**Kick-off: write-cache backup battery for our rack servers**

When mains power fails, up to 20 storage devices in a server still hold unsaved data in their write caches. We need a rechargeable battery pack, one per server, that keeps them alive while they copy that data to flash. Volume is 300,000 a year.

**Supply**
- 85 W for 140 s. The host runs on 5.5 to 9 V.
- Recharged from the host's 12 V rail, and ready again within 2.5 hours.
- No single failed part may overcharge a cell. An overload must be cut off and stay off.
- A spare keeps for a year at room temperature without charging.
- Cells must be of an IEC standard size.

**Fit**
- The existing chassis clip takes a body of 142 x 21 x 26 mm, labelled face up. On the rear side, that face steps back 4.9 mm over the first 38 mm from the lead end.
- At the far end the clip needs a toe 1.2 mm proud and two ribs 1 mm proud. At the lead end its latch enters a 1.6 mm square window in the labelled face.
- Above the labelled face, 3 mm is free. The front side is open to a trough 15 mm wide for the lead.
- The lead plugs into our board header: 2 x 7 ways at 1.5 mm pitch, with five supply contacts, five returns and four signals. It must reach 120 mm from the case.
- Mass: 130 g at most.

**Use**
- A technician swaps the pack without tools. A thumb may press the middle of the labelled face with 50 N, and a tug on the lead may reach 30 N, outward or upward.
- Server air of up to 40 °C passes the front and the underside.
- The case must meet UL 94 V-0.

Processes and suppliers are open.

**Design reasoning**

**What one outage demands**

1. **Rating.** The brief asks for 85 W x 140 s = 3.3 Wh, at up to 85 / 5.5 = 15.5 A. I rate the pack at 96 W for 160 s, which is 4.3 Wh, and size the current path for 96 / 6 = 16 A.

2. **Two lithium-ion power cells in series.** Supercapacitors hold about 7 Wh per litre, so the clip's 0.078 litre would store 0.5 Wh. One lithium-ion cell gives at most 4.2 V, too little for the host, and three reach 12.6 V, too much. Two run from 6 to 8.4 V. Parallel pairs would share the current, but four cells of 42 g weigh 168 g against the 130 g allowed. So each cell must carry 16 A alone. I choose 18650 power cells of 1.2 Ah and 20 A, which store 7.2 x 1.2 = 8.6 Wh.

**Filling a 21 x 26 mm section**

3. **Cells end to end, board on top.** Only one 18.6 mm can fits across the section. Two of the longest cells take 130.4 mm of the 142 mm length, so no useful board fits at an end. Upward, the stack is 1.2 mm of clearance, 18.4 of cell, 0.25 of barrier, 1.5 of insulator, 1.0 of board, 2.55 of air for components and 1.1 of wall: 26 mm.

4. **A front and a rear shell, not a tray and lid.** A tray needs draft on its long sides. With 1 degree from a rim at 26 mm, it is 0.27 mm narrower per side at the cells' axis. Inside 1.1 mm walls that leaves 18.3 mm, and an 18.6 mm cell does not fit. Shells pulled front and rear have flat long walls; past the step they are 18.8 mm apart over their whole height. The seam runs lengthwise, 1 mm in front of the cells' axis.

5. **PC-ABS V0, walls 1.1 mm.** It is tough enough for snap hooks and insulates. A metal case would lie close to two cans at different potentials.

**Closing a case with no room for screws**

6. **Eight hooks.** Under the cells there is 1.2 mm between can and outside face, too little for a screw boss. The rear shell therefore carries three hooks along the top, one below between the cells, and one in each corner. They bend 0.45 mm over a length of 7.3 mm. The thickest is 1.6 mm at its root, so its strain is 1.5 x 1.6 x 0.45 / 7.3² = 2.0%. Handbooks allow PC-ABS about 2.5% for a single snap; the V-0 grade chosen must allow it too.

7. **Foam takes up the play.** The hooks have 0.2 mm of play. Four foam tapes, 0.4 mm thick, sit between cells and side walls. With the shells 0.2 mm apart, each gap is 0.3 mm and the foam is still squeezed by 25%. The tapes also tie the shells to the cells where no hook fits.

8. **A thumb's path.** The 50 N goes from the labelled face through props, board, insulator and barrier into the cells. These settle into their cradles and stay about 0.9 mm above the underside.

**Carrying 16 A**

9. **Nickel silver strips, 0.3 x 12 mm.** Copper conducts so well that it is hard to spot-weld; nickel silver heats at the weld and solders well. Beside the weld slit 3.3 mm² remains, or 4.8 A/mm². A U-shaped link joins the cells and runs on as a centre tap, so that each cell can be watched. Two identical end tabs reach the board.

10. **Voltage left for the host.** The strips have about 3.6 milliohms, the lead 5 (five 24 AWG wires each way, 0.15 m) and the board an estimated 12. At 16 A they lose 0.33 V, so 6 V at the cells leaves 5.7 V before the plug's contacts.

11. **Paper where strips cross rims.** The can is negative up to the positive end's rim. A fish-paper ring on each positive shoulder keeps the strip off it.

**Holding fourteen wires**

12. **Hood and sill.** There is only 2.55 mm above the board, too little for two layers of 1.2 mm wire to rise and turn. A hood on the rear shell rises 2.6 mm above the labelled face and lets them out over a rounded sill on the front shell. The nested layers stand 2.1 mm high and are squeezed to about 1.75 mm. A foot beside the hood lies under the front shell, which holds it down. Silicone at the wires' roots keeps bending off the solder.

**Charging, switching off and failing safely**

13. **Board functions.** A charger feeds 0.7 A. An ideal diode takes over when the rail falls, and a switch disconnects the output after the copy.

14. **Two protectors.** The first opens its own switches at 4.25 V a cell, or at 17 to 19 A, between the load and the cells' 20 A. The second blows a fuse at 4.35 V. The model shows the board bare: all these circuits are still to be laid out.

15. **Windows.** Long openings in the front and underside let the server's air reach the cells. In backup, their own mass takes up the heat: an estimated 7 W x 160 s / (84 g x 0.95 J/gK) = 14 K.

16. **Film on the bare cans.** The case is open at the windows and the step. With only the sleeves there, metal that cuts into both cans would short the first cell ahead of the protectors and could start a fire. So each cell carries two PET films over its sleeve, one behind the front window and one above the opening in the underside. The cell label, of the same film, covers the first cell all along the step. The film is 0.1 mm thick: with it on both sides an 18.6 mm cell measures 18.8 mm, and the pockets are 18.9 mm.

**Making 300,000 a year**

- Shells: injection moulding, with 1 degree of draft. Slides form the labelled face, barbs, key ribs and toe.
- Link and tabs: progressive die, with inside bends of 0.4 mm, over one thickness.
- Ring, barrier, insulator, tapes, films and labels: steel-rule die, from adhesive-backed sheet.
- Board: four layers of 2 oz copper, machine-placed components on top only.
- Bought: cells, thermistors, plug, contacts, wire, silicone and cloth tape.

**Assembly, from the cells outward**

1. Stick a ring on each cell. Weld the link to both while it is an open L, then fold it shut.
2. Stick on the cell label and the four films. Fit insulator and thermistors to the board, solder the wires, clip their ends to 0.8 mm, add the barrier and glue the wires' roots.
3. Lower the board over the centre tap and bend the tap onto it. Lay each end tab with its foot on the board, weld it to its cell and solder it. Glue the thermistors to the cells.
4. Tape both shells, slide the core into the rear one, lay the wires between the hood's guides and snap on the front.
5. Apply the outer labels, load the plug, wrap the lead, test, and leave at 30% charge.

**Check against the brief**

- 85 W for 140 s at 5.5 to 9 V: to be tested. With 6 V at the cells, 16 A x 5.7 V still gives the host 91 W, less the loss in the plug's contacts.
- Ready in 2.5 hours: 1.2 Ah / 0.7 A = 1.7 hours, plus the taper at the end; to be tested.
- Single fault and overload: two independent protectors; to be tested by failing parts in turn. That an overload stays cut off isn't shown; the first protector's circuit must latch.
- A year on the shelf: the protectors' estimated 10 microamps use 0.09 Ah of the 0.36 Ah left at 30% charge. The cells' own loss comes on top; to be tested.
- IEC cell size: met; the pockets take 18.6 x 65.2 mm.
- Clip: met in length and height, 142 x 26 mm, and with the toe, ribs, window and step as given. The width is missed: the foam holds the shells 0.2 mm apart, which makes 21.2 mm of the 21. Either the front shell loses 0.2 mm of depth, with the cells' room worked out again, or the buyer must allow the excess on the open front. The serial label adds 0.1 mm there.
- Free space: met. The hood takes 2.6 of the 3 mm, and the lead about 12 of the trough's 15 mm.
- Header and reach: 2 x 7 ways at 1.5 mm pitch, with five supplies, five returns and four signals; about 133 mm of lead from hood to plug, for a reach of 120 mm. Met.
- Mass: met, at about 115 g of the 130 g allowed, of which the cells are 84 g.
- Swap without tools: met; the clip's latch and the plug's latch are worked by hand.
- 50 N thumb: to be tested.
- 30 N tug: to be tested. The clamp grips with only about 10 N; the other 20 N of an outward pull goes through the soldered holes into the board and its seats in the front shell. An upward tug puts an estimated 30 MPa into the hood.
- Air at 40 °C: to be tested. The board's warmest place may rise 35 K if 16 A flows throughout.
- V-0: the PC-ABS is a V-0 grade; to be tested at 0.95 mm, the wall under the rating label.

One more risk is to be tested before release: sharp metal at the windows or the step must not cut through film and sleeve into both cans. Behind the small vent between the cells the link is bare and joined to the second can, so metal that touches it there need only cut into the first; this too is to be tested. The far end tab's foot also lies bare, behind the end of the front window, and metal from it into the second can would short that cell. It needs an insulating cover, which isn't in the model yet.

design.py (build123d, millimetres) builds the pieces and their assembly, and ends with product, the parts list, where each made piece names the folder of its shop programs. Its other words: bodies: what moves as one, the first standing still; joins: how the copies of a body hold; joints: a tree, each at 0 in the pose drawn; flexible: thin and springy; stops: copies that meet at the end of a range; cables: drawn only; order: each copy with the way it comes from, and how far; show: about six seconds of the product at work; set: formed after fitting; flexes: a piece that bends as the hinge; part_of: the larger machine; in_place: wound, tied or threaded where it sits; yearly: how many are made in a year; spec: the ratings, loads, sizes and flows of such a product; tools: tool points with their payload.

FILE: design.py
"""Server cache backup battery, 7.2 V 96 W: two 18650 cells and their board in a snapped case, with a taped lead."""
from math import cos, radians, sin

from build123d import *


# Case: x runs from the lead end, y from the cells' axis. The server maker's own clip, which holds it
LENGTH, WIDTH = 142, 21
HEIGHT = 26
EDGE_R, PLAY = 0.5, 0.1
CLEAR = 2 * PLAY  # outlasts the scatter of two mouldings
WALL, DRAFT, INSIDE_R = 1.1, 1, 0.3
FRONT, REAR, SEAM = -WIDTH / 2, WIDTH / 2, -1
STEP_X, STEP_Y = 38, 5.6
MIDDLE = 73
HOOD_X, HOOD_Y, HOOD_R = (3.6, 26), (2.5, -9.3), 2.5
HOOD_RISE, HOOD_T, CHEEK_R = 2.6, 2, 0.6
KEY_OUT, KEY_W, KEY_Y = 1, 1, (4.6, 10)
TOE_OUT, TOE_Y = 1.2, (-7.5, -3.2)
LATCH_WINDOW, LATCH_WINDOW_AT = 1.6, (1.5, -4.7)
NOTCH_X, NOTCH_Y, NOTCH_W, NOTCH_FLARE = (MIDDLE - 35, MIDDLE, MIDDLE + 35), -8.1, 4.8, 1
NOTCH_H, CORNER_H, CORNER_W = 2.4, 3.5, (3.6, 3)
WINDOW_X, WINDOW_Z = (6.5, 137), 13.5
POST_W, POST_HEAD_W, POST_HEAD_Z = 5.5, 9.5, 19
VENT, VENT_Z = (3.5, 5), 8
SILL_Z, SILL_END, SILL_W = HEIGHT - 1.3, 28.5, 2.6
SILL_X = (HOOD_X[0] - CLEAR, HOOD_X[1] + CLEAR)
APRON_Z, SILL_POST_W, SEAT_X = 19.6, 3.5, (10.5, 27)
HOOD_FOOT_X, CHEEK_Y = (24.2, 28.6), FRONT + SILL_W + CLEAR
RELIEF_X, RELIEF_Y = 27.3, (-6.4, -2.6)
BELLY_W = 7  # windows in the underside; the cells lie 1.2 above that face
HOOK_W, CORNER_HOOK_W, HOOK_T, LOW_HOOK_T, BARB, BARB_LAND = 3.6, 2.9, 2.6, 3, 0.45, 0.3
RIB, LONG_RIB, RIB_Y, CRADLE_Y, RIB_GAP, STOP_PITCH, LEAD_IN = WALL, 1.4, 6.4, 4, 7, 4, 0.5
PROP_X, CRADLE_X, FRONT_CRADLE_X = (57.7, 95.5, 126), (45, 78, 108), (14, 29, 45, 60, 86, 101, 120)
EAR_D = 17.2

# Cells: IEC 61960 size 18650, flat top; the pockets take 18.6 x 65.2
CELL_D, CELL_L, CELL_EDGE, BUTTON_D, BUTTON_H, CELL_START = 18.4, 65, 0.4, 8, 0.4, 5.8
CELL_GAP, AXIS_Z, POCKET_D, STOP_PLAY, END_PLAY = 3, 10.4, 18.9, 0.4, 0.5
SHOULDER = CELL_L - BUTTON_H
CELL_X = (CELL_START, CELL_START + CELL_L + CELL_GAP)
LINK_X = CELL_X[1] - CELL_GAP / 2
RING_D, RING_HOLE, RING_T = 17.5, 10, 0.25
TAPE, TAPE_X = (26, 5, 0.4), (56, 107)  # foam on both walls; it presses the shells against their hooks and stays 25% squeezed

# Strips: 3.3 mm2 beside the slit, for 16 A
STRIP_T, STRIP_W, STRIP_Y, BEND_R, STRIP_R = 0.3, 12, -2.3, 0.4, 0.5
TIP, SLIT_W, SLIT_L = 4.5, 1, 6.5  # a strip ends this far past the cell's axis; the slit parts its weld spots
FOOT, TAP_W, TAP_FOOT, LINK_DROP = 3.5, 2.5, 2.8, 7.1
TAP_Y = STRIP_Y - (STRIP_W - TAP_W) / 2

# Pockets: stops between the cells place the welded string, and its ends are free
RING_FACE = SHOULDER + RING_T
POCKETS = ((CELL_X[0] - STRIP_T - END_PLAY, CELL_X[0] + RING_FACE + STOP_PLAY), (CELL_X[1] - STOP_PLAY, CELL_X[1] + RING_FACE + END_PLAY))
BRIDGE = (POCKETS[0][1], POCKETS[1][0])
BULKHEAD = (POCKETS[0][0] - LONG_RIB, POCKETS[0][0])

# Board
BOARD_T, BOARD_W, BOARD_R = 1, 17.6, 0.6
INSULATOR_Y, INSULATOR_T, INSULATOR_NOTCH = (-6.2, 4), 1.5, 4
BARRIER_Z, BARRIER_T = AXIS_Z + CELL_D / 2, RING_T
BOARD_Z = BARRIER_Z + BARRIER_T + INSULATOR_T
BOARD_TOP = BOARD_Z + BOARD_T
FOOT_RISE = BOARD_TOP - AXIS_Z
SLOT_Z = (BOARD_Z - 2 * CLEAR, BOARD_TOP + CLEAR)
BOARD_X = (CELL_X[0] + 0.5, CELL_X[1] + CELL_L - 0.5)
BOARD_STEP = (STEP_X + WALL + 0.6, STEP_Y - WALL - 0.3)
TAP_NOTCH = (CELL_X[1] - STRIP_T / 2, TAP_Y + TAP_W / 2 + 0.7, 1.6)  # x, y of its end, width
PAD_X, PAD_Y, PAD_PITCH, PAD_HOLE = 17, (-3.4, -5.2), 1.8, 0.8
TAP_CUT = (TAP_NOTCH[0], TAP_NOTCH[1] + 0.5, INSULATOR_NOTCH)
TAIL_CUT = (PAD_X, PAD_Y[0] + 1.2, 15)  # for the wires' ends, which are clipped to 0.8 at most
BEAD_X, BEAD_D, BEAD_L, BEAD_ANGLE, LEG_D, LEG_PITCH, LEG_HOLE = (52, 113), 2.2, 4.5, 45, 0.4, 2, 0.7
BEAD_Y, BEAD_RISE = ((CELL_D + BEAD_D) / 2 * f(radians(BEAD_ANGLE)) for f in (sin, cos))
GLUE = (14.4, 4, 1)

# Labels
LABEL_T, LABEL_R, RECESS = 0.1, 0.6, 0.15
LABEL, LABEL_AT, LABEL_CHAMFER = (98.4, 15), (90.4, 0.9), 1.7
CELL_LABEL_X, CELL_LABEL_L, CELL_LABEL_ARC = CELL_START + CELL_EDGE, 33.8, 116  # covers the cell all along the step
FILM_L, FILM_ARC, FILM_TURN = SHOULDER - 2 * CELL_EDGE, 60, (0, -136)  # over the underside's windows and behind the front's, clear of the tapes
SERIAL, SERIAL_AT = (40, 8), (96, 8.5)

# Plug: a 2 x 7 wire-to-board crimp housing of 1.5 mm pitch
WAYS, PLUG_PITCH, PLUG_ROW = 7, 1.5, 1.3
PLUG, FLANGE = (9, 5.8, 12), (1.2, 6.6, 13)
PLUG_AT, PLUG_ANGLE = (143.8, -13.7, FLANGE[2] / 2), 10
CAVITY, CONTACT, CONTACT_X, PIN, LANCE, LANCE_X = (8.2, 1.7, 1.25), (6, 1.6, 1.2), 2.1, 0.6, (1.4, 0.35, 0.6), 4.2
LATCH_X, LATCH_W, LATCH_T, LATCH_GAP, LATCH_SWING = (1.3, 7.4), 5, 0.6, 1.1, 10
LATCH_BARB, LATCH_BARB_X, THUMB = 0.4, (4.8, 3.6, 3.2), 1
GUARD_Z, GUARD = 4.2, (0.8, 2.4)

# Lead: 24 AWG wires in two layers. Stations are (place, heading, tape width, tape height).
WIRE_D, EXIT_PITCH, WRAP_T, WRAP_D, WRAP_L = 1.2, 1.6, 0.3, 5.7, 23.5
# The nested layers stand 2.1 high; hood and sill squeeze them to 1.75, between guides that keep them from spreading
GRIP, NOSE_R = 1.75, 0.55
CHANNEL = (WAYS - 0.5) * EXIT_PITCH + WIRE_D
GUIDES = ((PAD_X - CHANNEL / 2 - LONG_RIB, PAD_X - CHANNEL / 2), (PAD_X + CHANNEL / 2, HOOD_X[1]))
WIRE_BEND = ((2.2, 2.7), (1.2, 1.9))  # forward and up from its pad, for each layer
# Red is the output, black and green the return, white and blue SMBus; yellow senses the host, orange arms the pack
COLOURS = (("red", "white", "blue", "red", "red", "red", "red"), ("black", "black", "orange", "black", "yellow", "green", "black"))
PACKED = ((-1.55, 0.5), (-0.5, 0.5), (-0.95, 1.3), (0, 1.63), (0.95, 1.3), (0.5, 0.5), (1.55, 0.5))  # half of the round bundle, in wire diameters
ROOT_WRAP = (((18.5, -12.7, 25.6), (0.3, -1, -0.05), 9, 4.8), ((22.8, -15.4, 25), (1, -0.8, -0.15), 8, 5.4),
             ((28.5, -17.6, 23.8), (1, -0.35, -0.2), 7.4, 5.8), ((38.2, -19.2, 21.6), (1, -0.05, -0.2), 6, 5.7))
ROOT_GATHER = (0.4, 0.65, 0.85, 1)  # 0 is flat, 1 is round
WRAPS = (((45.2, -19, 20), (1, 0.02, -0.2)), ((77, -18.2, 13.8), (1, 0, -0.15)), ((109.3, -17.5, 8.7), (1, 0.165, -0.08)))
TWIST = ((-25, -20), (-10, 35), (45, 80))  # of the bundle at both ends of each wrap


def block(x, z, y, mode=Mode.ADD):
    """A rectangle drawn at y[0] and drafted toward y[1]."""
    with BuildSketch(Plane((sum(x) / 2, y[0], sum(z) / 2), (1, 0, 0), (0, y[1] - y[0], 0))) as section:
        Rectangle(x[1] - x[0], z[1] - z[0])
    return extrude(section.sketch, abs(y[1] - y[0]), taper=DRAFT, mode=mode)


def box(x, y, z, mode=Mode.ADD):
    with Locations((sum(x) / 2, sum(y) / 2, sum(z) / 2)):
        return Box(abs(x[1] - x[0]), abs(y[1] - y[0]), abs(z[1] - z[0]), mode=mode)


def about(middle, size):
    return middle - size / 2, middle + size / 2


def half_body(back):
    """The solid outside of the shell whose back wall is at y = back; its label face is flat."""
    with BuildPart() as body:
        block((0, LENGTH), (0, HEIGHT + 1), (SEAM, back))
        split(bisect_by=Plane.XY.offset(HEIGHT), keep=Keep.BOTTOM)
        if back == REAR:
            block((-2, STEP_X + 2 * PLAY), (-2, HEIGHT + 2), (REAR + 1, STEP_Y), Mode.SUBTRACT)
        backs = body.faces().filter_by(Axis.Y).filter_by(lambda face: abs(face.center().Y) > abs(SEAM) + 1)
        fillet([edge for face in backs for edge in face.edges().sort_by(Axis.X)[:-1]], EDGE_R)
    return body.part


def half_room(back):
    with BuildPart() as room:
        across, high = (WALL, LENGTH - WALL), (WALL, HEIGHT - WALL)
        if back == FRONT:
            block(across, high, (SEAM, FRONT + WALL))
        else:
            block(across, high, (SEAM, STEP_Y - WALL))
            block((STEP_X + WALL, across[1]), high, (SEAM, REAR - WALL))
            fillet(room.edges().filter_by(lambda edge: edge.center().Y > 0), INSIDE_R)
    return room.part


def pockets(back):
    """What both shells leave free: the cells with the windows under them, and the label's recess."""
    with BuildPart() as free:
        for span in POCKETS:
            with BuildSketch(Plane.YZ.offset(span[0])):
                with Locations((0, AXIS_Z)):
                    Circle(POCKET_D / 2)
                    Rectangle(WIDTH - 2 * WALL, POCKET_D + 1, mode=Mode.INTERSECT)
                    Rectangle(WIDTH - 2 * WALL, RIB_GAP - 1)
            extrude(amount=span[1] - span[0])
            block(span, (-1, AXIS_Z), (SEAM, BELLY_W * back / WIDTH))
        with BuildSketch(Plane.XY.offset(HEIGHT)):
            with Locations(LABEL_AT):
                add(label_outline())
            offset(amount=CLEAR)
        extrude(amount=-RECESS)
    return free.part


def label_outline():
    with BuildSketch() as outline:
        Rectangle(*LABEL)
        chamfer(outline.vertices().group_by(Axis.X)[0].sort_by(Axis.Y)[-1], LABEL_CHAMFER)
        fillet(outline.vertices(), LABEL_R)
    return outline.sketch


def board_slot(back, x):
    """The way of the board's edge into a shell, with lead-ins on props and ribs"""
    way, (low, high) = back / REAR, SLOT_Z
    rib, edge = way * RIB_Y, way * (BOARD_W / 2 + CLEAR)
    with BuildPart() as slot:
        with BuildSketch(Plane.YZ.offset(x[0])):
            Polygon((SEAM, low - LEAD_IN), (rib, low - LEAD_IN), (rib + 2 * way * LEAD_IN, low), (edge, low), (edge, high),
                    (SEAM + 4 * way * LEAD_IN, high), (SEAM, high + LEAD_IN), align=None)
        extrude(amount=x[1] - x[0], dir=(1, 0, 0))
    return slot.part


def hood():
    """The plate that clamps the wires on the sill; under it stand two cheeks and the wires' guides"""
    (root, lip), width = HOOD_Y, HOOD_X[1] - HOOD_X[0]
    with BuildPart() as plate:
        for x, z in ((BULKHEAD, APRON_Z), (HOOD_FOOT_X, HEIGHT - HOOK_T)):
            block(x, (z, HEIGHT + HOOD_RISE), (STEP_Y, CHEEK_Y))
        for x in GUIDES:
            block(x, (SILL_Z + PLAY, HEIGHT + HOOD_RISE), (root, lip))
        split(bisect_by=Plane((0, root, HEIGHT - WALL / 2), z_dir=(0, HOOD_RISE, root - lip)), keep=Keep.BOTTOM)
        with BuildSketch(Plane.YZ.offset(HOOD_X[0])) as profile:
            Polygon((root, HEIGHT), (lip, HEIGHT + HOOD_RISE), (lip, HEIGHT + HOOD_RISE - HOOD_T), (root, HEIGHT - WALL), align=None)
            fillet(profile.vertices().group_by(Axis.X)[0].sort_by(Axis.Y)[0], EDGE_R)
        extrude(amount=width)
        fillet(plate.edges().sort_by_distance((BULKHEAD[1], sum(HOOD_Y) / 2, HEIGHT))[0], CHEEK_R)
        with BuildSketch():
            with Locations((HOOD_X[0], lip)):
                RectangleRounded(width, WIDTH, HOOD_R, align=Align.MIN)
        extrude(amount=HEIGHT + HOOD_RISE, mode=Mode.INTERSECT)
    return plate.part


def make_rear_shell():
    """Carries cells, board and hood; its back wall is closed"""
    root, tip, catch = REAR - WALL / 2, FRONT + WALL + PLAY, NOTCH_Y - CLEAR
    top = (HEIGHT - HOOK_T, HEIGHT - WALL / 3)
    with BuildPart() as shell:
        add(half_body(REAR))
        add(half_room(REAR), mode=Mode.SUBTRACT)
        for x in PROP_X + CRADLE_X:  # cradles
            block(about(x, LONG_RIB), (WALL / 2, AXIS_Z - RIB_GAP / 2), (root, CRADLE_Y))
            block(about(x, RIB), (AXIS_Z + RIB_GAP / 2, HEIGHT - WALL / 2), (root, RIB_Y))
        add(pockets(REAR), mode=Mode.SUBTRACT)
        for n in (-1, 0, 1):  # stops between the cells
            block(BRIDGE, about(AXIS_Z + n * STOP_PITCH, RIB), (root, RIB_Y))
        for x in PROP_X + NOTCH_X:  # props lead a thumb's push through board and insulator into the cells
            block(about(x, LONG_RIB), (SLOT_Z[1], HEIGHT - WALL / 2), (root if x > STEP_X else STEP_Y, SEAM))
        add(board_slot(REAR, (BOARD_STEP[0], BOARD_X[1])), mode=Mode.SUBTRACT)
        block(BULKHEAD, (WALL / 2, HEIGHT - WALL / 2), (STEP_Y, SEAM))
        # Hooks
        for x in NOTCH_X:
            block(about(x, HOOK_W), top, (root, tip))
        block(HOOD_FOOT_X, top, (STEP_Y, CHEEK_Y))  # the hood's foot, which the front shell holds down
        block(BRIDGE, (WALL / 3, HOOK_T), (root, tip))
        for x in ((WALL / 2, CORNER_HOOK_W), (POCKETS[1][1], LENGTH - WALL / 2)):
            for z in (top, (WALL / 3, LOW_HOOK_T)):
                block(x, z, (root, tip))
        under = WALL + PLAY + (SEAM - catch) * sin(radians(DRAFT))
        barb = ((SEAM, 0), (SEAM, WALL + PLAY), (catch, under), (catch, under - PLAY - BARB), (catch - BARB_LAND, under - PLAY - BARB), (tip, under), (tip, 0))
        with BuildSketch(Plane.YZ):
            Polygon(*barb, align=None)
            mirror(about=Plane.XZ.offset(-HEIGHT / 2))
        extrude(amount=LENGTH, mode=Mode.SUBTRACT)
        for x in (0, LENGTH):
            block(about(x, 2 * (WALL + 3 * PLAY)), (-1, HEIGHT + 1), (tip, SEAM), Mode.SUBTRACT)
        add(half_body(REAR) + half_body(FRONT), mode=Mode.INTERSECT)
        with BuildSketch(Plane.YZ.offset(BULKHEAD[1] - WALL)):  # ear over the end of the bared cell
            with Locations((0, AXIS_Z)):
                Circle(EAR_D / 2)
            split(bisect_by=Plane.YZ.offset(STEP_Y - WALL / 2))
        extrude(amount=WALL)
        for y in KEY_Y:
            box((LENGTH - WALL / 2, LENGTH + KEY_OUT), about(y, KEY_W), (WALL / 2, HEIGHT))
        add(hood())
    return shell.part


def make_front_shell():
    """Slides over the hooks; its windows let the server's air reach the cells."""
    root = FRONT + WALL / 2
    with BuildPart() as shell:
        add(half_body(FRONT))
        add(half_room(FRONT), mode=Mode.SUBTRACT)
        for x in FRONT_CRADLE_X:  # cradles
            block(about(x, LONG_RIB), (WALL / 2, AXIS_Z - RIB_GAP / 2), (root, -CRADLE_Y))
        block((WINDOW_X[0] - WALL, SILL_END), (SILL_Z - LONG_RIB, HEIGHT - WALL / 2), (root, FRONT + SILL_W))  # sill
        for x in about(MIDDLE, POST_HEAD_W - LONG_RIB - CLEAR):  # slotted ribs for the board
            block(about(x, LONG_RIB), (POST_HEAD_Z + PLAY, HEIGHT - WALL / 2), (root, -RIB_Y))
        for x in SEAT_X:  # the board bears on these when the lead is pulled
            block(about(x, LONG_RIB), (APRON_Z + PLAY, SILL_Z - WALL / 2), (root, FRONT + SILL_W - CLEAR))
        add(pockets(FRONT), mode=Mode.SUBTRACT)
        with BuildSketch(Plane.XZ.offset(-FRONT)):  # a low window under the sill, two long ones beside the centre post, and its vent
            for left, right, top in ((WINDOW_X[0], SILL_END - SILL_POST_W, APRON_Z), (SILL_END, WINDOW_X[1], SILL_Z)):
                with Locations((left, WINDOW_Z)):
                    Rectangle(right - left, top - WINDOW_Z, align=Align.MIN)
            with Locations((MIDDLE, 0)):
                Rectangle(POST_W, HEIGHT, align=(Align.CENTER, Align.MIN), mode=Mode.SUBTRACT)
            with Locations((MIDDLE, POST_HEAD_Z)):
                Rectangle(POST_HEAD_W, HEIGHT, align=(Align.CENTER, Align.MIN), mode=Mode.SUBTRACT)
            with Locations((MIDDLE, VENT_Z)):
                Rectangle(*VENT)
        extrude(amount=-WALL, mode=Mode.SUBTRACT)
        for x in PROP_X:  # props
            block(about(x, LONG_RIB), (SLOT_Z[1], HEIGHT - WALL / 2), (FRONT + WALL, SEAM))
        add(board_slot(FRONT, BOARD_X), mode=Mode.SUBTRACT)
        notches = [(about(x, NOTCH_W), NOTCH_H) for x in NOTCH_X] + [(about(x, 2 * w), CORNER_H) for x, w in zip((0, LENGTH), CORNER_W)]
        for (a, b), depth in notches:  # hooks catch in all but the two under the cells, where the tapes hold
            for z, reach in ((HEIGHT, -depth), (0, HEIGHT - SILL_Z)):
                with BuildSketch(Plane.XY.offset(z)):
                    Polygon((a - NOTCH_FLARE, FRONT), (b + NOTCH_FLARE, FRONT), (b, NOTCH_Y), (a, NOTCH_Y), align=None)
                extrude(amount=reach, mode=Mode.SUBTRACT)
        box(SILL_X, (FRONT, SEAM), (SILL_Z, HEIGHT), Mode.SUBTRACT)  # the wires leave over the sill
        with BuildSketch(Plane.YZ.offset(PAD_X)):  # which is rounded under them
            with Locations((FRONT + SILL_W / 2, SILL_Z)):
                Rectangle(SILL_W + 2 * PLAY, 2 * NOSE_R)
                RectangleRounded(SILL_W, 2 * WALL, NOSE_R, align=(Align.CENTER, Align.MAX), mode=Mode.SUBTRACT)
        extrude(amount=CHANNEL / 2 + LONG_RIB, both=True, mode=Mode.SUBTRACT)
        box((HOOD_X[1], RELIEF_X), RELIEF_Y, (SILL_Z, HEIGHT), Mode.SUBTRACT)
        box(*(about(v, LATCH_WINDOW) for v in LATCH_WINDOW_AT), (SILL_Z, HEIGHT), Mode.SUBTRACT)
        box((LENGTH - WALL / 2, LENGTH + TOE_OUT), TOE_Y, (SILL_Z, HEIGHT))
    return shell.part


def make_cell():
    with BuildPart() as cell:
        Cylinder(CELL_D / 2, SHOULDER, align=(Align.CENTER, Align.CENTER, Align.MIN))
        chamfer(cell.edges().filter_by(GeomType.CIRCLE), CELL_EDGE)
        Cylinder(BUTTON_D / 2, CELL_L, align=(Align.CENTER, Align.CENTER, Align.MIN))
    return cell.part


def strip(*corners):
    """Bent strip along a centre line in x and z, with the weld slit on the cells' axis."""
    with BuildPart() as bent:
        with BuildSketch(Plane.XZ.offset(-STRIP_Y)):
            with BuildLine():
                FilletPolyline(*corners, radius=BEND_R + STRIP_T / 2)
            trace(line_width=STRIP_T)
        extrude(amount=STRIP_W / 2, both=True)
        with BuildSketch(Plane.YZ):
            SlotOverall(SLIT_L, SLIT_W, rotation=90)
        extrude(amount=CELL_GAP, both=True, mode=Mode.SUBTRACT)
    return bent.part


def strip_corner(edge):
    return abs(edge.length - STRIP_T) < 0.001 and abs(edge.center().Y) > SLIT_W


def make_end_tab():
    """Origin on the cell's terminal, +x into the cell; the foot laps the board."""
    top = FOOT_RISE + STRIP_T / 2
    with BuildPart() as tab:
        add(strip((-STRIP_T / 2, -TIP), (-STRIP_T / 2, top), (FOOT, top)))
        fillet(tab.edges().filter_by(strip_corner), STRIP_R)
    return tab.part


def make_series_link():
    """A U between the cells; one leg runs on as the centre tap and laps the board."""
    x, top = (CELL_GAP - STRIP_T) / 2, FOOT_RISE + STRIP_T / 2
    with BuildPart() as link:
        add(strip((-x, TIP), (-x, -LINK_DROP), (x, -LINK_DROP), (x, top), (x - TAP_FOOT, top)))
        box(about(0, CELL_GAP), (TAP_Y + TAP_W / 2, STRIP_W), (TIP, HEIGHT), Mode.SUBTRACT)
        fillet(link.edges().filter_by(strip_corner), STRIP_R)
    return link.part


def make_terminal_ring():
    with BuildPart() as ring:
        with BuildSketch():
            Circle(RING_D / 2)
            Circle(RING_HOLE / 2, mode=Mode.SUBTRACT)
        extrude(amount=RING_T)
    return ring.part

def sticker(length, width, thickness):
    with BuildPart() as piece:
        with BuildSketch():
            RectangleRounded(length, width, LABEL_R)
        extrude(amount=thickness)
    return piece.part


def make_cell_tape():
    return sticker(*TAPE)


def make_serial_label():
    return sticker(*SERIAL, LABEL_T)


def make_rating_label():
    with BuildPart() as label:
        extrude(label_outline(), LABEL_T)
    return label.part

def round_cell(length, arc):
    """Film round the cell's axis, which is x, and centred on -z."""
    with BuildPart() as sheet:
        with BuildSketch(Plane.XZ.rotated((-arc / 2, 0, 0))):
            with Locations((0, -CELL_D / 2)):
                Rectangle(length, LABEL_T, align=(Align.MIN, Align.MAX))
        revolve(axis=Axis.X, revolution_arc=arc)
    return sheet.part


def make_cell_label():
    return round_cell(CELL_LABEL_L, CELL_LABEL_ARC)


def make_cell_film():
    """Keeps metal off the can where the case has windows"""
    return round_cell(FILM_L, FILM_ARC)


def under_board(thickness, *cuts):
    with BuildPart() as sheet:
        with BuildSketch() as outline:
            with Locations((LINK_X, sum(INSULATOR_Y) / 2)):
                Rectangle(BOARD_X[1] - BOARD_X[0], INSULATOR_Y[1] - INSULATOR_Y[0])
            for x, y, width in cuts:
                with Locations((x, y)):
                    Rectangle(width, BOARD_W, align=(Align.CENTER, Align.MAX), mode=Mode.SUBTRACT)
            fillet(outline.vertices(), LABEL_R)
        extrude(amount=thickness)
    return sheet.part


def make_board_insulator():
    """Stuck under the board, which it carries; the wires' ends lie within its thickness."""
    return under_board(INSULATOR_T, TAIL_CUT, TAP_CUT)


def make_cell_barrier():
    """Fish paper on the cells' crown, unbroken under the wires' ends"""
    return under_board(BARRIER_T, TAP_CUT)


def stagger(layer, way):
    """A wire's place across the lead, in pitches; the layers nest."""
    return way - WAYS // 2 + (layer - 0.5) / 2


def wire_pad(layer, way):
    return PAD_X + stagger(layer, way) * PAD_PITCH, PAD_Y[layer]


WIRES = [(layer, way) for layer in (0, 1) for way in range(WAYS)]


def make_board():
    (x0, x1), (step_x, step_y), y = BOARD_X, BOARD_STEP, BOARD_W / 2
    with BuildPart() as board:
        with BuildSketch() as outline:
            Polygon((x0, -y), (x1, -y), (x1, y), (step_x, y), (step_x, step_y), (x0, step_y), align=None)
            with Locations(TAP_NOTCH[:2]):
                Rectangle(TAP_NOTCH[2], BOARD_W, align=(Align.CENTER, Align.MAX), mode=Mode.SUBTRACT)
            fillet(outline.vertices(), BOARD_R)
            with Locations(*(wire_pad(*wire) for wire in WIRES)):
                Circle(PAD_HOLE / 2, mode=Mode.SUBTRACT)
            with Locations(*((x, BEAD_Y) for bead in BEAD_X for x in about(bead, LEG_PITCH))):
                Circle(LEG_HOLE / 2, mode=Mode.SUBTRACT)
        extrude(amount=BOARD_T)
    return board.part


def make_thermistor():
    with BuildPart() as bead:
        with BuildSketch():
            SlotOverall(BEAD_L, BEAD_D)
            split(bisect_by=Plane.XZ)
        revolve(axis=Axis.X)
        with GridLocations(LEG_PITCH, 0, 2, 1):
            Cylinder(LEG_D / 2, BOARD_TOP + 0.5 - AXIS_Z - BEAD_RISE, align=(Align.CENTER, Align.CENTER, Align.MIN))
    return bead.part


def make_wire_glue():
    with BuildPart() as glue:
        with BuildSketch():
            with Locations((PAD_X, sum(PAD_Y) / 2)):
                RectangleRounded(*GLUE[:2], WIRE_D)
        extrude(amount=GLUE[2])
        fillet(glue.edges().group_by(Axis.Z)[-1], GLUE[2] / 2)
        with Locations(*(wire_pad(*wire) for wire in WIRES)):
            Hole(WIRE_D / 2)
    return glue.part


def cavity(layer, way):
    """The place of a contact in the plug, its lance outward."""
    return Location((0, (2 * layer - 1) * PLUG_ROW, (way - WAYS // 2) * PLUG_PITCH), (180 * (1 - layer), 0, 0))


def make_plug():
    """Origin in the middle of the wire face; +x goes into the header, +y is the latch's side."""
    side, back = PLUG[1] / 2, PLUG[1] / 2 + LATCH_GAP + LATCH_T
    start = (Align.MIN, Align.CENTER, Align.CENTER)
    with BuildPart() as plug:
        Box(*PLUG, align=start)
        chamfer(plug.edges().group_by(Axis.X)[-1], 0.3)
        Box(*FLANGE, align=start)
        root = LATCH_X[1]
        with BuildSketch():  # root of the latch
            Polygon((root, side), (root + 1, side), (root + 1, back - LATCH_T), (root, back), align=None)
        extrude(amount=LATCH_W / 2, both=True)
        for z in (-GUARD_Z, GUARD_Z):  # ribs that guard the latch and key the plug
            with BuildSketch(Plane.XY.offset(z)):
                Polygon((0, side), (root + 1, side), (root + 1, side + GUARD[0]), (root - 1, side + GUARD[1]), (0, side + GUARD[1]), align=None)
            extrude(amount=GUARD[0] / 2, both=True)
        with Locations(*(cavity(*wire) for wire in WIRES)):
            Box(*CAVITY, align=start, mode=Mode.SUBTRACT)
            Box(PLUG[0], PIN, PIN, align=start, mode=Mode.SUBTRACT)
            with Locations((LANCE_X - PLAY / 2, 0, 0)):
                Box(LANCE[0] + PLAY, side - PLUG_ROW, LANCE[2] + PLAY, align=(Align.MIN, Align.MIN, Align.CENTER), mode=Mode.SUBTRACT)
    return plug.part


def make_plug_latch():
    """The plug's cantilever: lead-in, barb and thumb pad."""
    (pad, root), back = LATCH_X, PLUG[1] / 2 + LATCH_GAP + LATCH_T
    with BuildPart() as latch:
        with BuildSketch():
            ramp, crest, catch = LATCH_BARB_X
            Polygon((root, back - LATCH_T), (root, back), (ramp, back), (crest, back + LATCH_BARB), (catch, back + LATCH_BARB), (catch, back),
                    (pad + THUMB, back), (pad + THUMB, back + THUMB), (pad, back + THUMB), (pad, back - LATCH_T), align=None)
        extrude(amount=LATCH_W / 2, both=True)
    return latch.part


def make_plug_contact():
    with BuildPart() as contact:
        with Locations((CONTACT_X, 0, 0)):
            Box(*CONTACT, align=(Align.MIN, Align.CENTER, Align.CENTER))
        with BuildSketch(Plane.YZ.offset(CONTACT_X)):
            Rectangle(PIN, PIN)
        extrude(amount=CONTACT[0], mode=Mode.SUBTRACT)
        with BuildSketch():
            y = CONTACT[1] / 2
            Polygon((LANCE_X, y), (LANCE_X + LANCE[0], y), (LANCE_X, y + LANCE[1] + PLAY / 2), align=None)
        extrude(amount=LANCE[2] / 2, both=True)
    return contact.part


def station(place, heading):
    """A section of the lead: x level, y up, z along it."""
    return Plane(place, Vector(0, 0, 1).cross(Vector(heading)), heading)


def make_root_wrap():
    with BuildPart() as wrap:
        for inset, mode in ((0, Mode.ADD), (WRAP_T, Mode.SUBTRACT)):
            for place, heading, width, height in ROOT_WRAP:
                with BuildSketch(station(place, heading)):
                    Ellipse(width / 2 - inset, height / 2 - inset)
            loft(mode=mode)
    return wrap.part


def make_tape_wrap():
    with BuildPart() as wrap:
        with BuildSketch():
            Circle(WRAP_D / 2)
            Circle(WRAP_D / 2 - WRAP_T, mode=Mode.SUBTRACT)
        extrude(amount=WRAP_L)
    return wrap.part


PLUG_PLACE = Location(PLUG_AT, (0, 0, PLUG_ANGLE))


def wire_run(layer, way):
    """One wire from its pad, out under the hood and through the wraps, into its contact."""
    x, y = wire_pad(layer, way)
    n, up, (ahead, rise) = stagger(layer, way), 1 - 2 * layer, WIRE_BEND[layer]
    lane, z = PAD_X + n * EXIT_PITCH, SILL_Z + (GRIP + up * (GRIP - WIRE_D)) / 2
    flat, packed = Vector(n, up / 2) * WIRE_D, Vector(PACKED[way][0], up * PACKED[way][1]) * WIRE_D
    run = [((x, y, BOARD_TOP), (0, 0, 1)), ((lane, y - ahead, BOARD_TOP + rise), (0, -1, 0.6)), ((lane, HOOD_Y[1] + NOSE_R, z), (0, -1, 0.1))]
    for (place, heading, _, _), gather in zip(ROOT_WRAP, ROOT_GATHER):
        run.append((station(place, heading).from_local_coords(flat + (packed - flat) * gather), heading))
    for (place, heading), twists in zip(WRAPS, TWIST):
        for along, twist in zip((0, WRAP_L), twists):
            run.append((station(place, heading).offset(along).from_local_coords(packed.rotate(Axis.Z, twist)), heading))
    mouth = Plane(PLUG_PLACE * cavity(layer, way))
    run += [(mouth.from_local_coords((depth, 0, 0)), mouth.x_dir) for depth in (0, CONTACT_X)]
    return [["pack", [round(v, 2) for v in place], [round(v, 3) for v in Vector(heading).normalized()]] for place, heading in run]


if __name__ == "__main__":
    cell, ring, tab, tape, bead = make_cell(), make_terminal_ring(), make_end_tab(), make_cell_tape(), make_thermistor()
    contact, wrap, film = make_plug_contact(), make_tape_wrap(), make_cell_film()
    assembly = Compound(children=[
        Location() * make_rear_shell(),  # Rear shell-1
        Location() * make_front_shell(),  # Front shell-1
        *[Location((x, 0, AXIS_Z), (0, 90, 0)) * cell for x in CELL_X],  # Cell
        *[Location((x + SHOULDER, 0, AXIS_Z), (0, 90, 0)) * ring for x in CELL_X],  # Terminal ring
        Location((CELL_X[0], 0, AXIS_Z)) * tab,  # End tab-1
        Location((CELL_X[1] + CELL_L, 0, AXIS_Z), (0, 0, 180)) * tab,  # End tab-2
        Location((LINK_X, 0, AXIS_Z)) * make_series_link(),  # Series link-1
        *[Location((x, way * (REAR - WALL), AXIS_Z), (way * 90, 0, 0)) * tape for way in (1, -1) for x in TAPE_X],  # Cell tape
        Location((0, 0, BARRIER_Z)) * make_cell_barrier(),  # Cell barrier-1
        Location((0, 0, BARRIER_Z + BARRIER_T)) * make_board_insulator(),  # Board insulator-1
        Location((0, 0, BOARD_Z)) * make_board(),  # Board-1
        *[Location((x, BEAD_Y, AXIS_Z + BEAD_RISE)) * bead for x in BEAD_X],  # Thermistor
        Location((0, 0, BOARD_TOP)) * make_wire_glue(),  # Wire glue-1
        Location((*LABEL_AT, HEIGHT - RECESS)) * make_rating_label(),  # Rating label-1
        Location((CELL_LABEL_X, 0, AXIS_Z), (90, 0, 0)) * make_cell_label(),  # Cell label-1
        *[Location((x + CELL_EDGE, 0, AXIS_Z), (turn, 0, 0)) * film for turn in FILM_TURN for x in CELL_X],  # Cell film
        Location((SERIAL_AT[0], FRONT, SERIAL_AT[1]), (90, 0, 0)) * make_serial_label(),  # Serial label-1
        Location() * make_root_wrap(),  # Root wrap-1
        *[station(*at).location * wrap for at in WRAPS],  # Tape wrap
        PLUG_PLACE * make_plug(),  # Plug-1
        PLUG_PLACE * make_plug_latch(),  # Plug latch-1
        *[PLUG_PLACE * cavity(*wire) * contact for wire in WIRES],  # Plug contact
    ])

CONTACTS = [f"Plug contact-{n + 1}" for n in range(len(WIRES))]
PLUG_BACK = [-cos(radians(PLUG_ANGLE)), -sin(radians(PLUG_ANGLE)), 0]
HOUSING = {"bought": "latching crimp plug housing, 2 x 7 ways, 1.5 mm pitch", "material": "PA6 V0", "finish": "#eeeeea plastic"}
VOLTS, LOWEST_VOLTS, WATTS = 7.2, 6, 96  # for 160 s at most
AMPS = WATTS / LOWEST_VOLTS
product = {
    "name": "Server cache backup battery, 96 W",
    "yearly": 300000,
    "part_of": "rack server",
    "pieces": {
        "Rear shell": {"folder": "rear_shell", "material": "PC-ABS V0", "finish": "#26272b plastic"},
        "Front shell": {"folder": "front_shell", "material": "PC-ABS V0", "finish": "#26272b plastic"},
        "Board": {"folder": "board", "material": "FR4", "finish": "green"},
        "End tab": {"folder": "end_tab", "material": "nickel silver", "finish": "nickel silver"},
        "Series link": {"folder": "series_link", "material": "nickel silver", "finish": "nickel silver", "set": True},
        "Terminal ring": {"folder": "terminal_ring", "material": "card", "finish": "dark green card"},  # adhesive fish paper
        "Board insulator": {"folder": "board_insulator", "material": "PC V0", "finish": "black plastic"},
        "Cell barrier": {"folder": "cell_barrier", "material": "card", "finish": "dark green card"},  # adhesive fish paper
        "Cell tape": {"folder": "cell_tape", "material": "foam", "finish": "black foam"},
        "Rating label": {"folder": "rating_label", "material": "PET", "finish": "#dfe3e8 plastic"},
        "Cell label": {"folder": "cell_label", "material": "PET", "finish": "white plastic"},
        "Cell film": {"folder": "cell_film", "material": "PET", "finish": "black plastic"},
        "Serial label": {"folder": "serial_label", "material": "PET", "finish": "white plastic"},
        # Its green is a shrunk PET sleeve that insulates the can
        "Cell": {"bought": "18650 lithium-ion power cell 3.6 V 1.2 Ah 20 A, steel can", "material": "steel DC01", "finish": "#2fa57f paint", "grams": 42},
        "Thermistor": {"bought": "NTC thermistor 10 kOhm, epoxy bead with leads", "finish": "black plastic", "grams": 0.1},
        "Wire glue": {"bought": "RTV silicone adhesive, bead", "material": "silicone", "finish": "white plastic"},
        "Root wrap": {"bought": "cloth harness tape, wound", "material": "fabric", "finish": "black fabric"},
        "Tape wrap": {"bought": "cloth harness tape, wound", "material": "fabric", "finish": "black fabric"},
        "Plug": HOUSING,
        "Plug latch": {**HOUSING, "flexible": True},  # moulded in one with the plug
        "Plug contact": {"bought": "crimp socket contact 24 AWG, tinned", "material": "phosphor bronze", "finish": "tin"},
    },
    "bodies": {"pack": ["Rear shell-1"], "latch": ["Plug latch-1"]},  # plug and wraps hang on the limp lead
    "joins": [
        ["Front shell-1", "Rear shell-1", "snap"],
        # Resistance spot welds, on both sides of each slit
        ["End tab-1", "Cell-1", "weld"], ["Series link-1", "Cell-1", "weld"], ["Series link-1", "Cell-2", "weld"], ["End tab-2", "Cell-2", "weld"],
        *[[copy, "Board-1", "solder"] for copy in ("End tab-1", "End tab-2", "Series link-1", "Thermistor-1", "Thermistor-2")],
        # Rings, tapes, insulator, barrier, films and labels are self-adhesive
        *[[f"{piece}-{n}", f"Cell-{n}", "glue"] for piece in ("Terminal ring", "Cell tape", "Thermistor") for n in (1, 2)],
        *[[f"Cell tape-{n}", "Rear shell-1", "glue"] for n in (1, 2)],
        *[[f"Cell tape-{n + 2}", copy, "glue"] for n in (1, 2) for copy in (f"Cell-{n}", "Front shell-1")],
        ["Board insulator-1", "Board-1", "glue"], ["Cell barrier-1", "Board insulator-1", "glue"],
        ["Wire glue-1", "Board-1", "glue"], ["Cell label-1", "Cell-1", "glue"],
        *[[f"Cell film-{n + more}", f"Cell-{n}", "glue"] for more in (0, 2) for n in (1, 2)],
        ["Rating label-1", "Rear shell-1", "glue"], ["Rating label-1", "Front shell-1", "glue"], ["Serial label-1", "Front shell-1", "glue"],
        *[[copy, "Plug-1", "snap"] for copy in CONTACTS],
    ],
    "joints": [{"name": "latch", "type": "hinge", "on": "pack", "moves": "latch", "axis": [0, 0, 1], "range": [0, LATCH_SWING], "flexes": "Plug latch-1",
                "at": list((PLUG_PLACE * Pos(LATCH_X[1], PLUG[1] / 2 + LATCH_GAP)).position)}],
    "stops": [{"joint": "latch", "at": LATCH_SWING, "between": ["Plug latch-1", "Plug-1"]}],
    # Each wire is soldered through the board, glued at its root, clamped under the hood and crimped in its contact
    "cables": [{"d": WIRE_D, "finish": f"{COLOURS[layer][way]} plastic", "through": wire_run(layer, way)} for layer, way in WIRES],
    "order": [
        {"group": "core", "steps": [
            {"put": ["Cell-1"]},
            {"put": ["Terminal ring-1"], "from": [1, 0, 0], "travel": 10},
            # The link is welded to both cells as an open L and then folded shut; its tap stands upright until the board is on
            {"put": ["Series link-1"], "from": [1, 0, 0], "travel": 10},
            {"put": ["Cell-2"], "from": [1, 0, 0], "travel": 10},
            {"put": ["Terminal ring-2"], "from": [1, 0, 0], "travel": 10},
            {"put": ["Cell label-1"], "from": [0, 1, 0], "travel": 15},
            {"put": ["Cell film-1", "Cell film-2"], "from": [0, 0, -1], "travel": 15},
            {"put": ["Cell film-3", "Cell film-4"], "from": [0, -1, 0], "travel": 15},
            {"group": "board", "steps": [
                {"put": ["Board-1"]},
                {"put": ["Board insulator-1"], "from": [0, 0, -1], "travel": 10},
                {"put": ["Thermistor-1", "Thermistor-2"], "from": [0, 0, -1], "travel": 10},
                {"put": ["Cell barrier-1"], "from": [0, 0, -1], "travel": 10},
                {"put": ["Wire glue-1"], "in_place": "poured"}]},
            {"put": ["@board"], "from": [0, 0, 1], "travel": 25},
            # Each end tab is laid with its foot on the board, which sets its height, and welded there
            {"put": ["End tab-1"], "from": [-1, 0, 0], "travel": 10},
            {"put": ["End tab-2"], "from": [1, 0, 0], "travel": 10}]},
        {"put": ["Rear shell-1"]},
        {"put": ["Cell tape-1", "Cell tape-2"], "from": [0, -1, 0], "travel": 25},
        {"put": ["@core"], "from": [0, -1, 0], "travel": 30},
        {"group": "front", "steps": [{"put": ["Front shell-1"]}, {"put": ["Cell tape-3", "Cell tape-4"], "from": [0, 1, 0], "travel": 15}]},
        {"put": ["@front"], "from": [0, -1, 0], "travel": 25},
        {"put": ["Rating label-1"], "from": [0, 0, 1], "travel": 10},
        {"put": ["Serial label-1"], "from": [0, -1, 0], "travel": 10},
        {"group": "plug", "steps": [{"put": ["Plug-1", "Plug latch-1"]}, *[{"put": [copy], "from": PLUG_BACK, "travel": 12} for copy in CONTACTS]]},
        {"put": ["@plug"], "from": [1, 0, 0], "travel": 20},
        {"put": ["Root wrap-1", "Tape wrap-1", "Tape wrap-2", "Tape wrap-3"], "in_place": "wound"},
    ],
    "show": [{"move": {"latch": LATCH_SWING}, "seconds": 1.5}, {"move": {"latch": 0}, "seconds": 1.5}] * 2,
    "spec": {
        "grams": 115, "volts": VOLTS, "watts": WATTS,
        "mates": [],  # the clip and the header are the server maker's own
        # "latch" frees the plug; the case is freed by the chassis' own latch
        "swap": {"pull": [0, 0, 1], "grip": "Rear shell-1", "release": "latch", "tools": False},
        "loads": [{"on": "Rear shell-1", "newtons": 50, "way": [0, 0, -1], "at": [MIDDLE, 0, HEIGHT]},  # a thumb presses it into its clip
                  {"on": "Rear shell-1", "newtons": 30, "way": [0, 0, 1], "at": [PAD_X, HOOD_Y[1] + NOSE_R, SILL_Z + GRIP]}],  # a tug lifts the lead
        "amps": {"End tab-1": AMPS, "End tab-2": AMPS, "Series link-1": AMPS},  # in the link's U; its tap carries 10 mA of balancing
    },
}
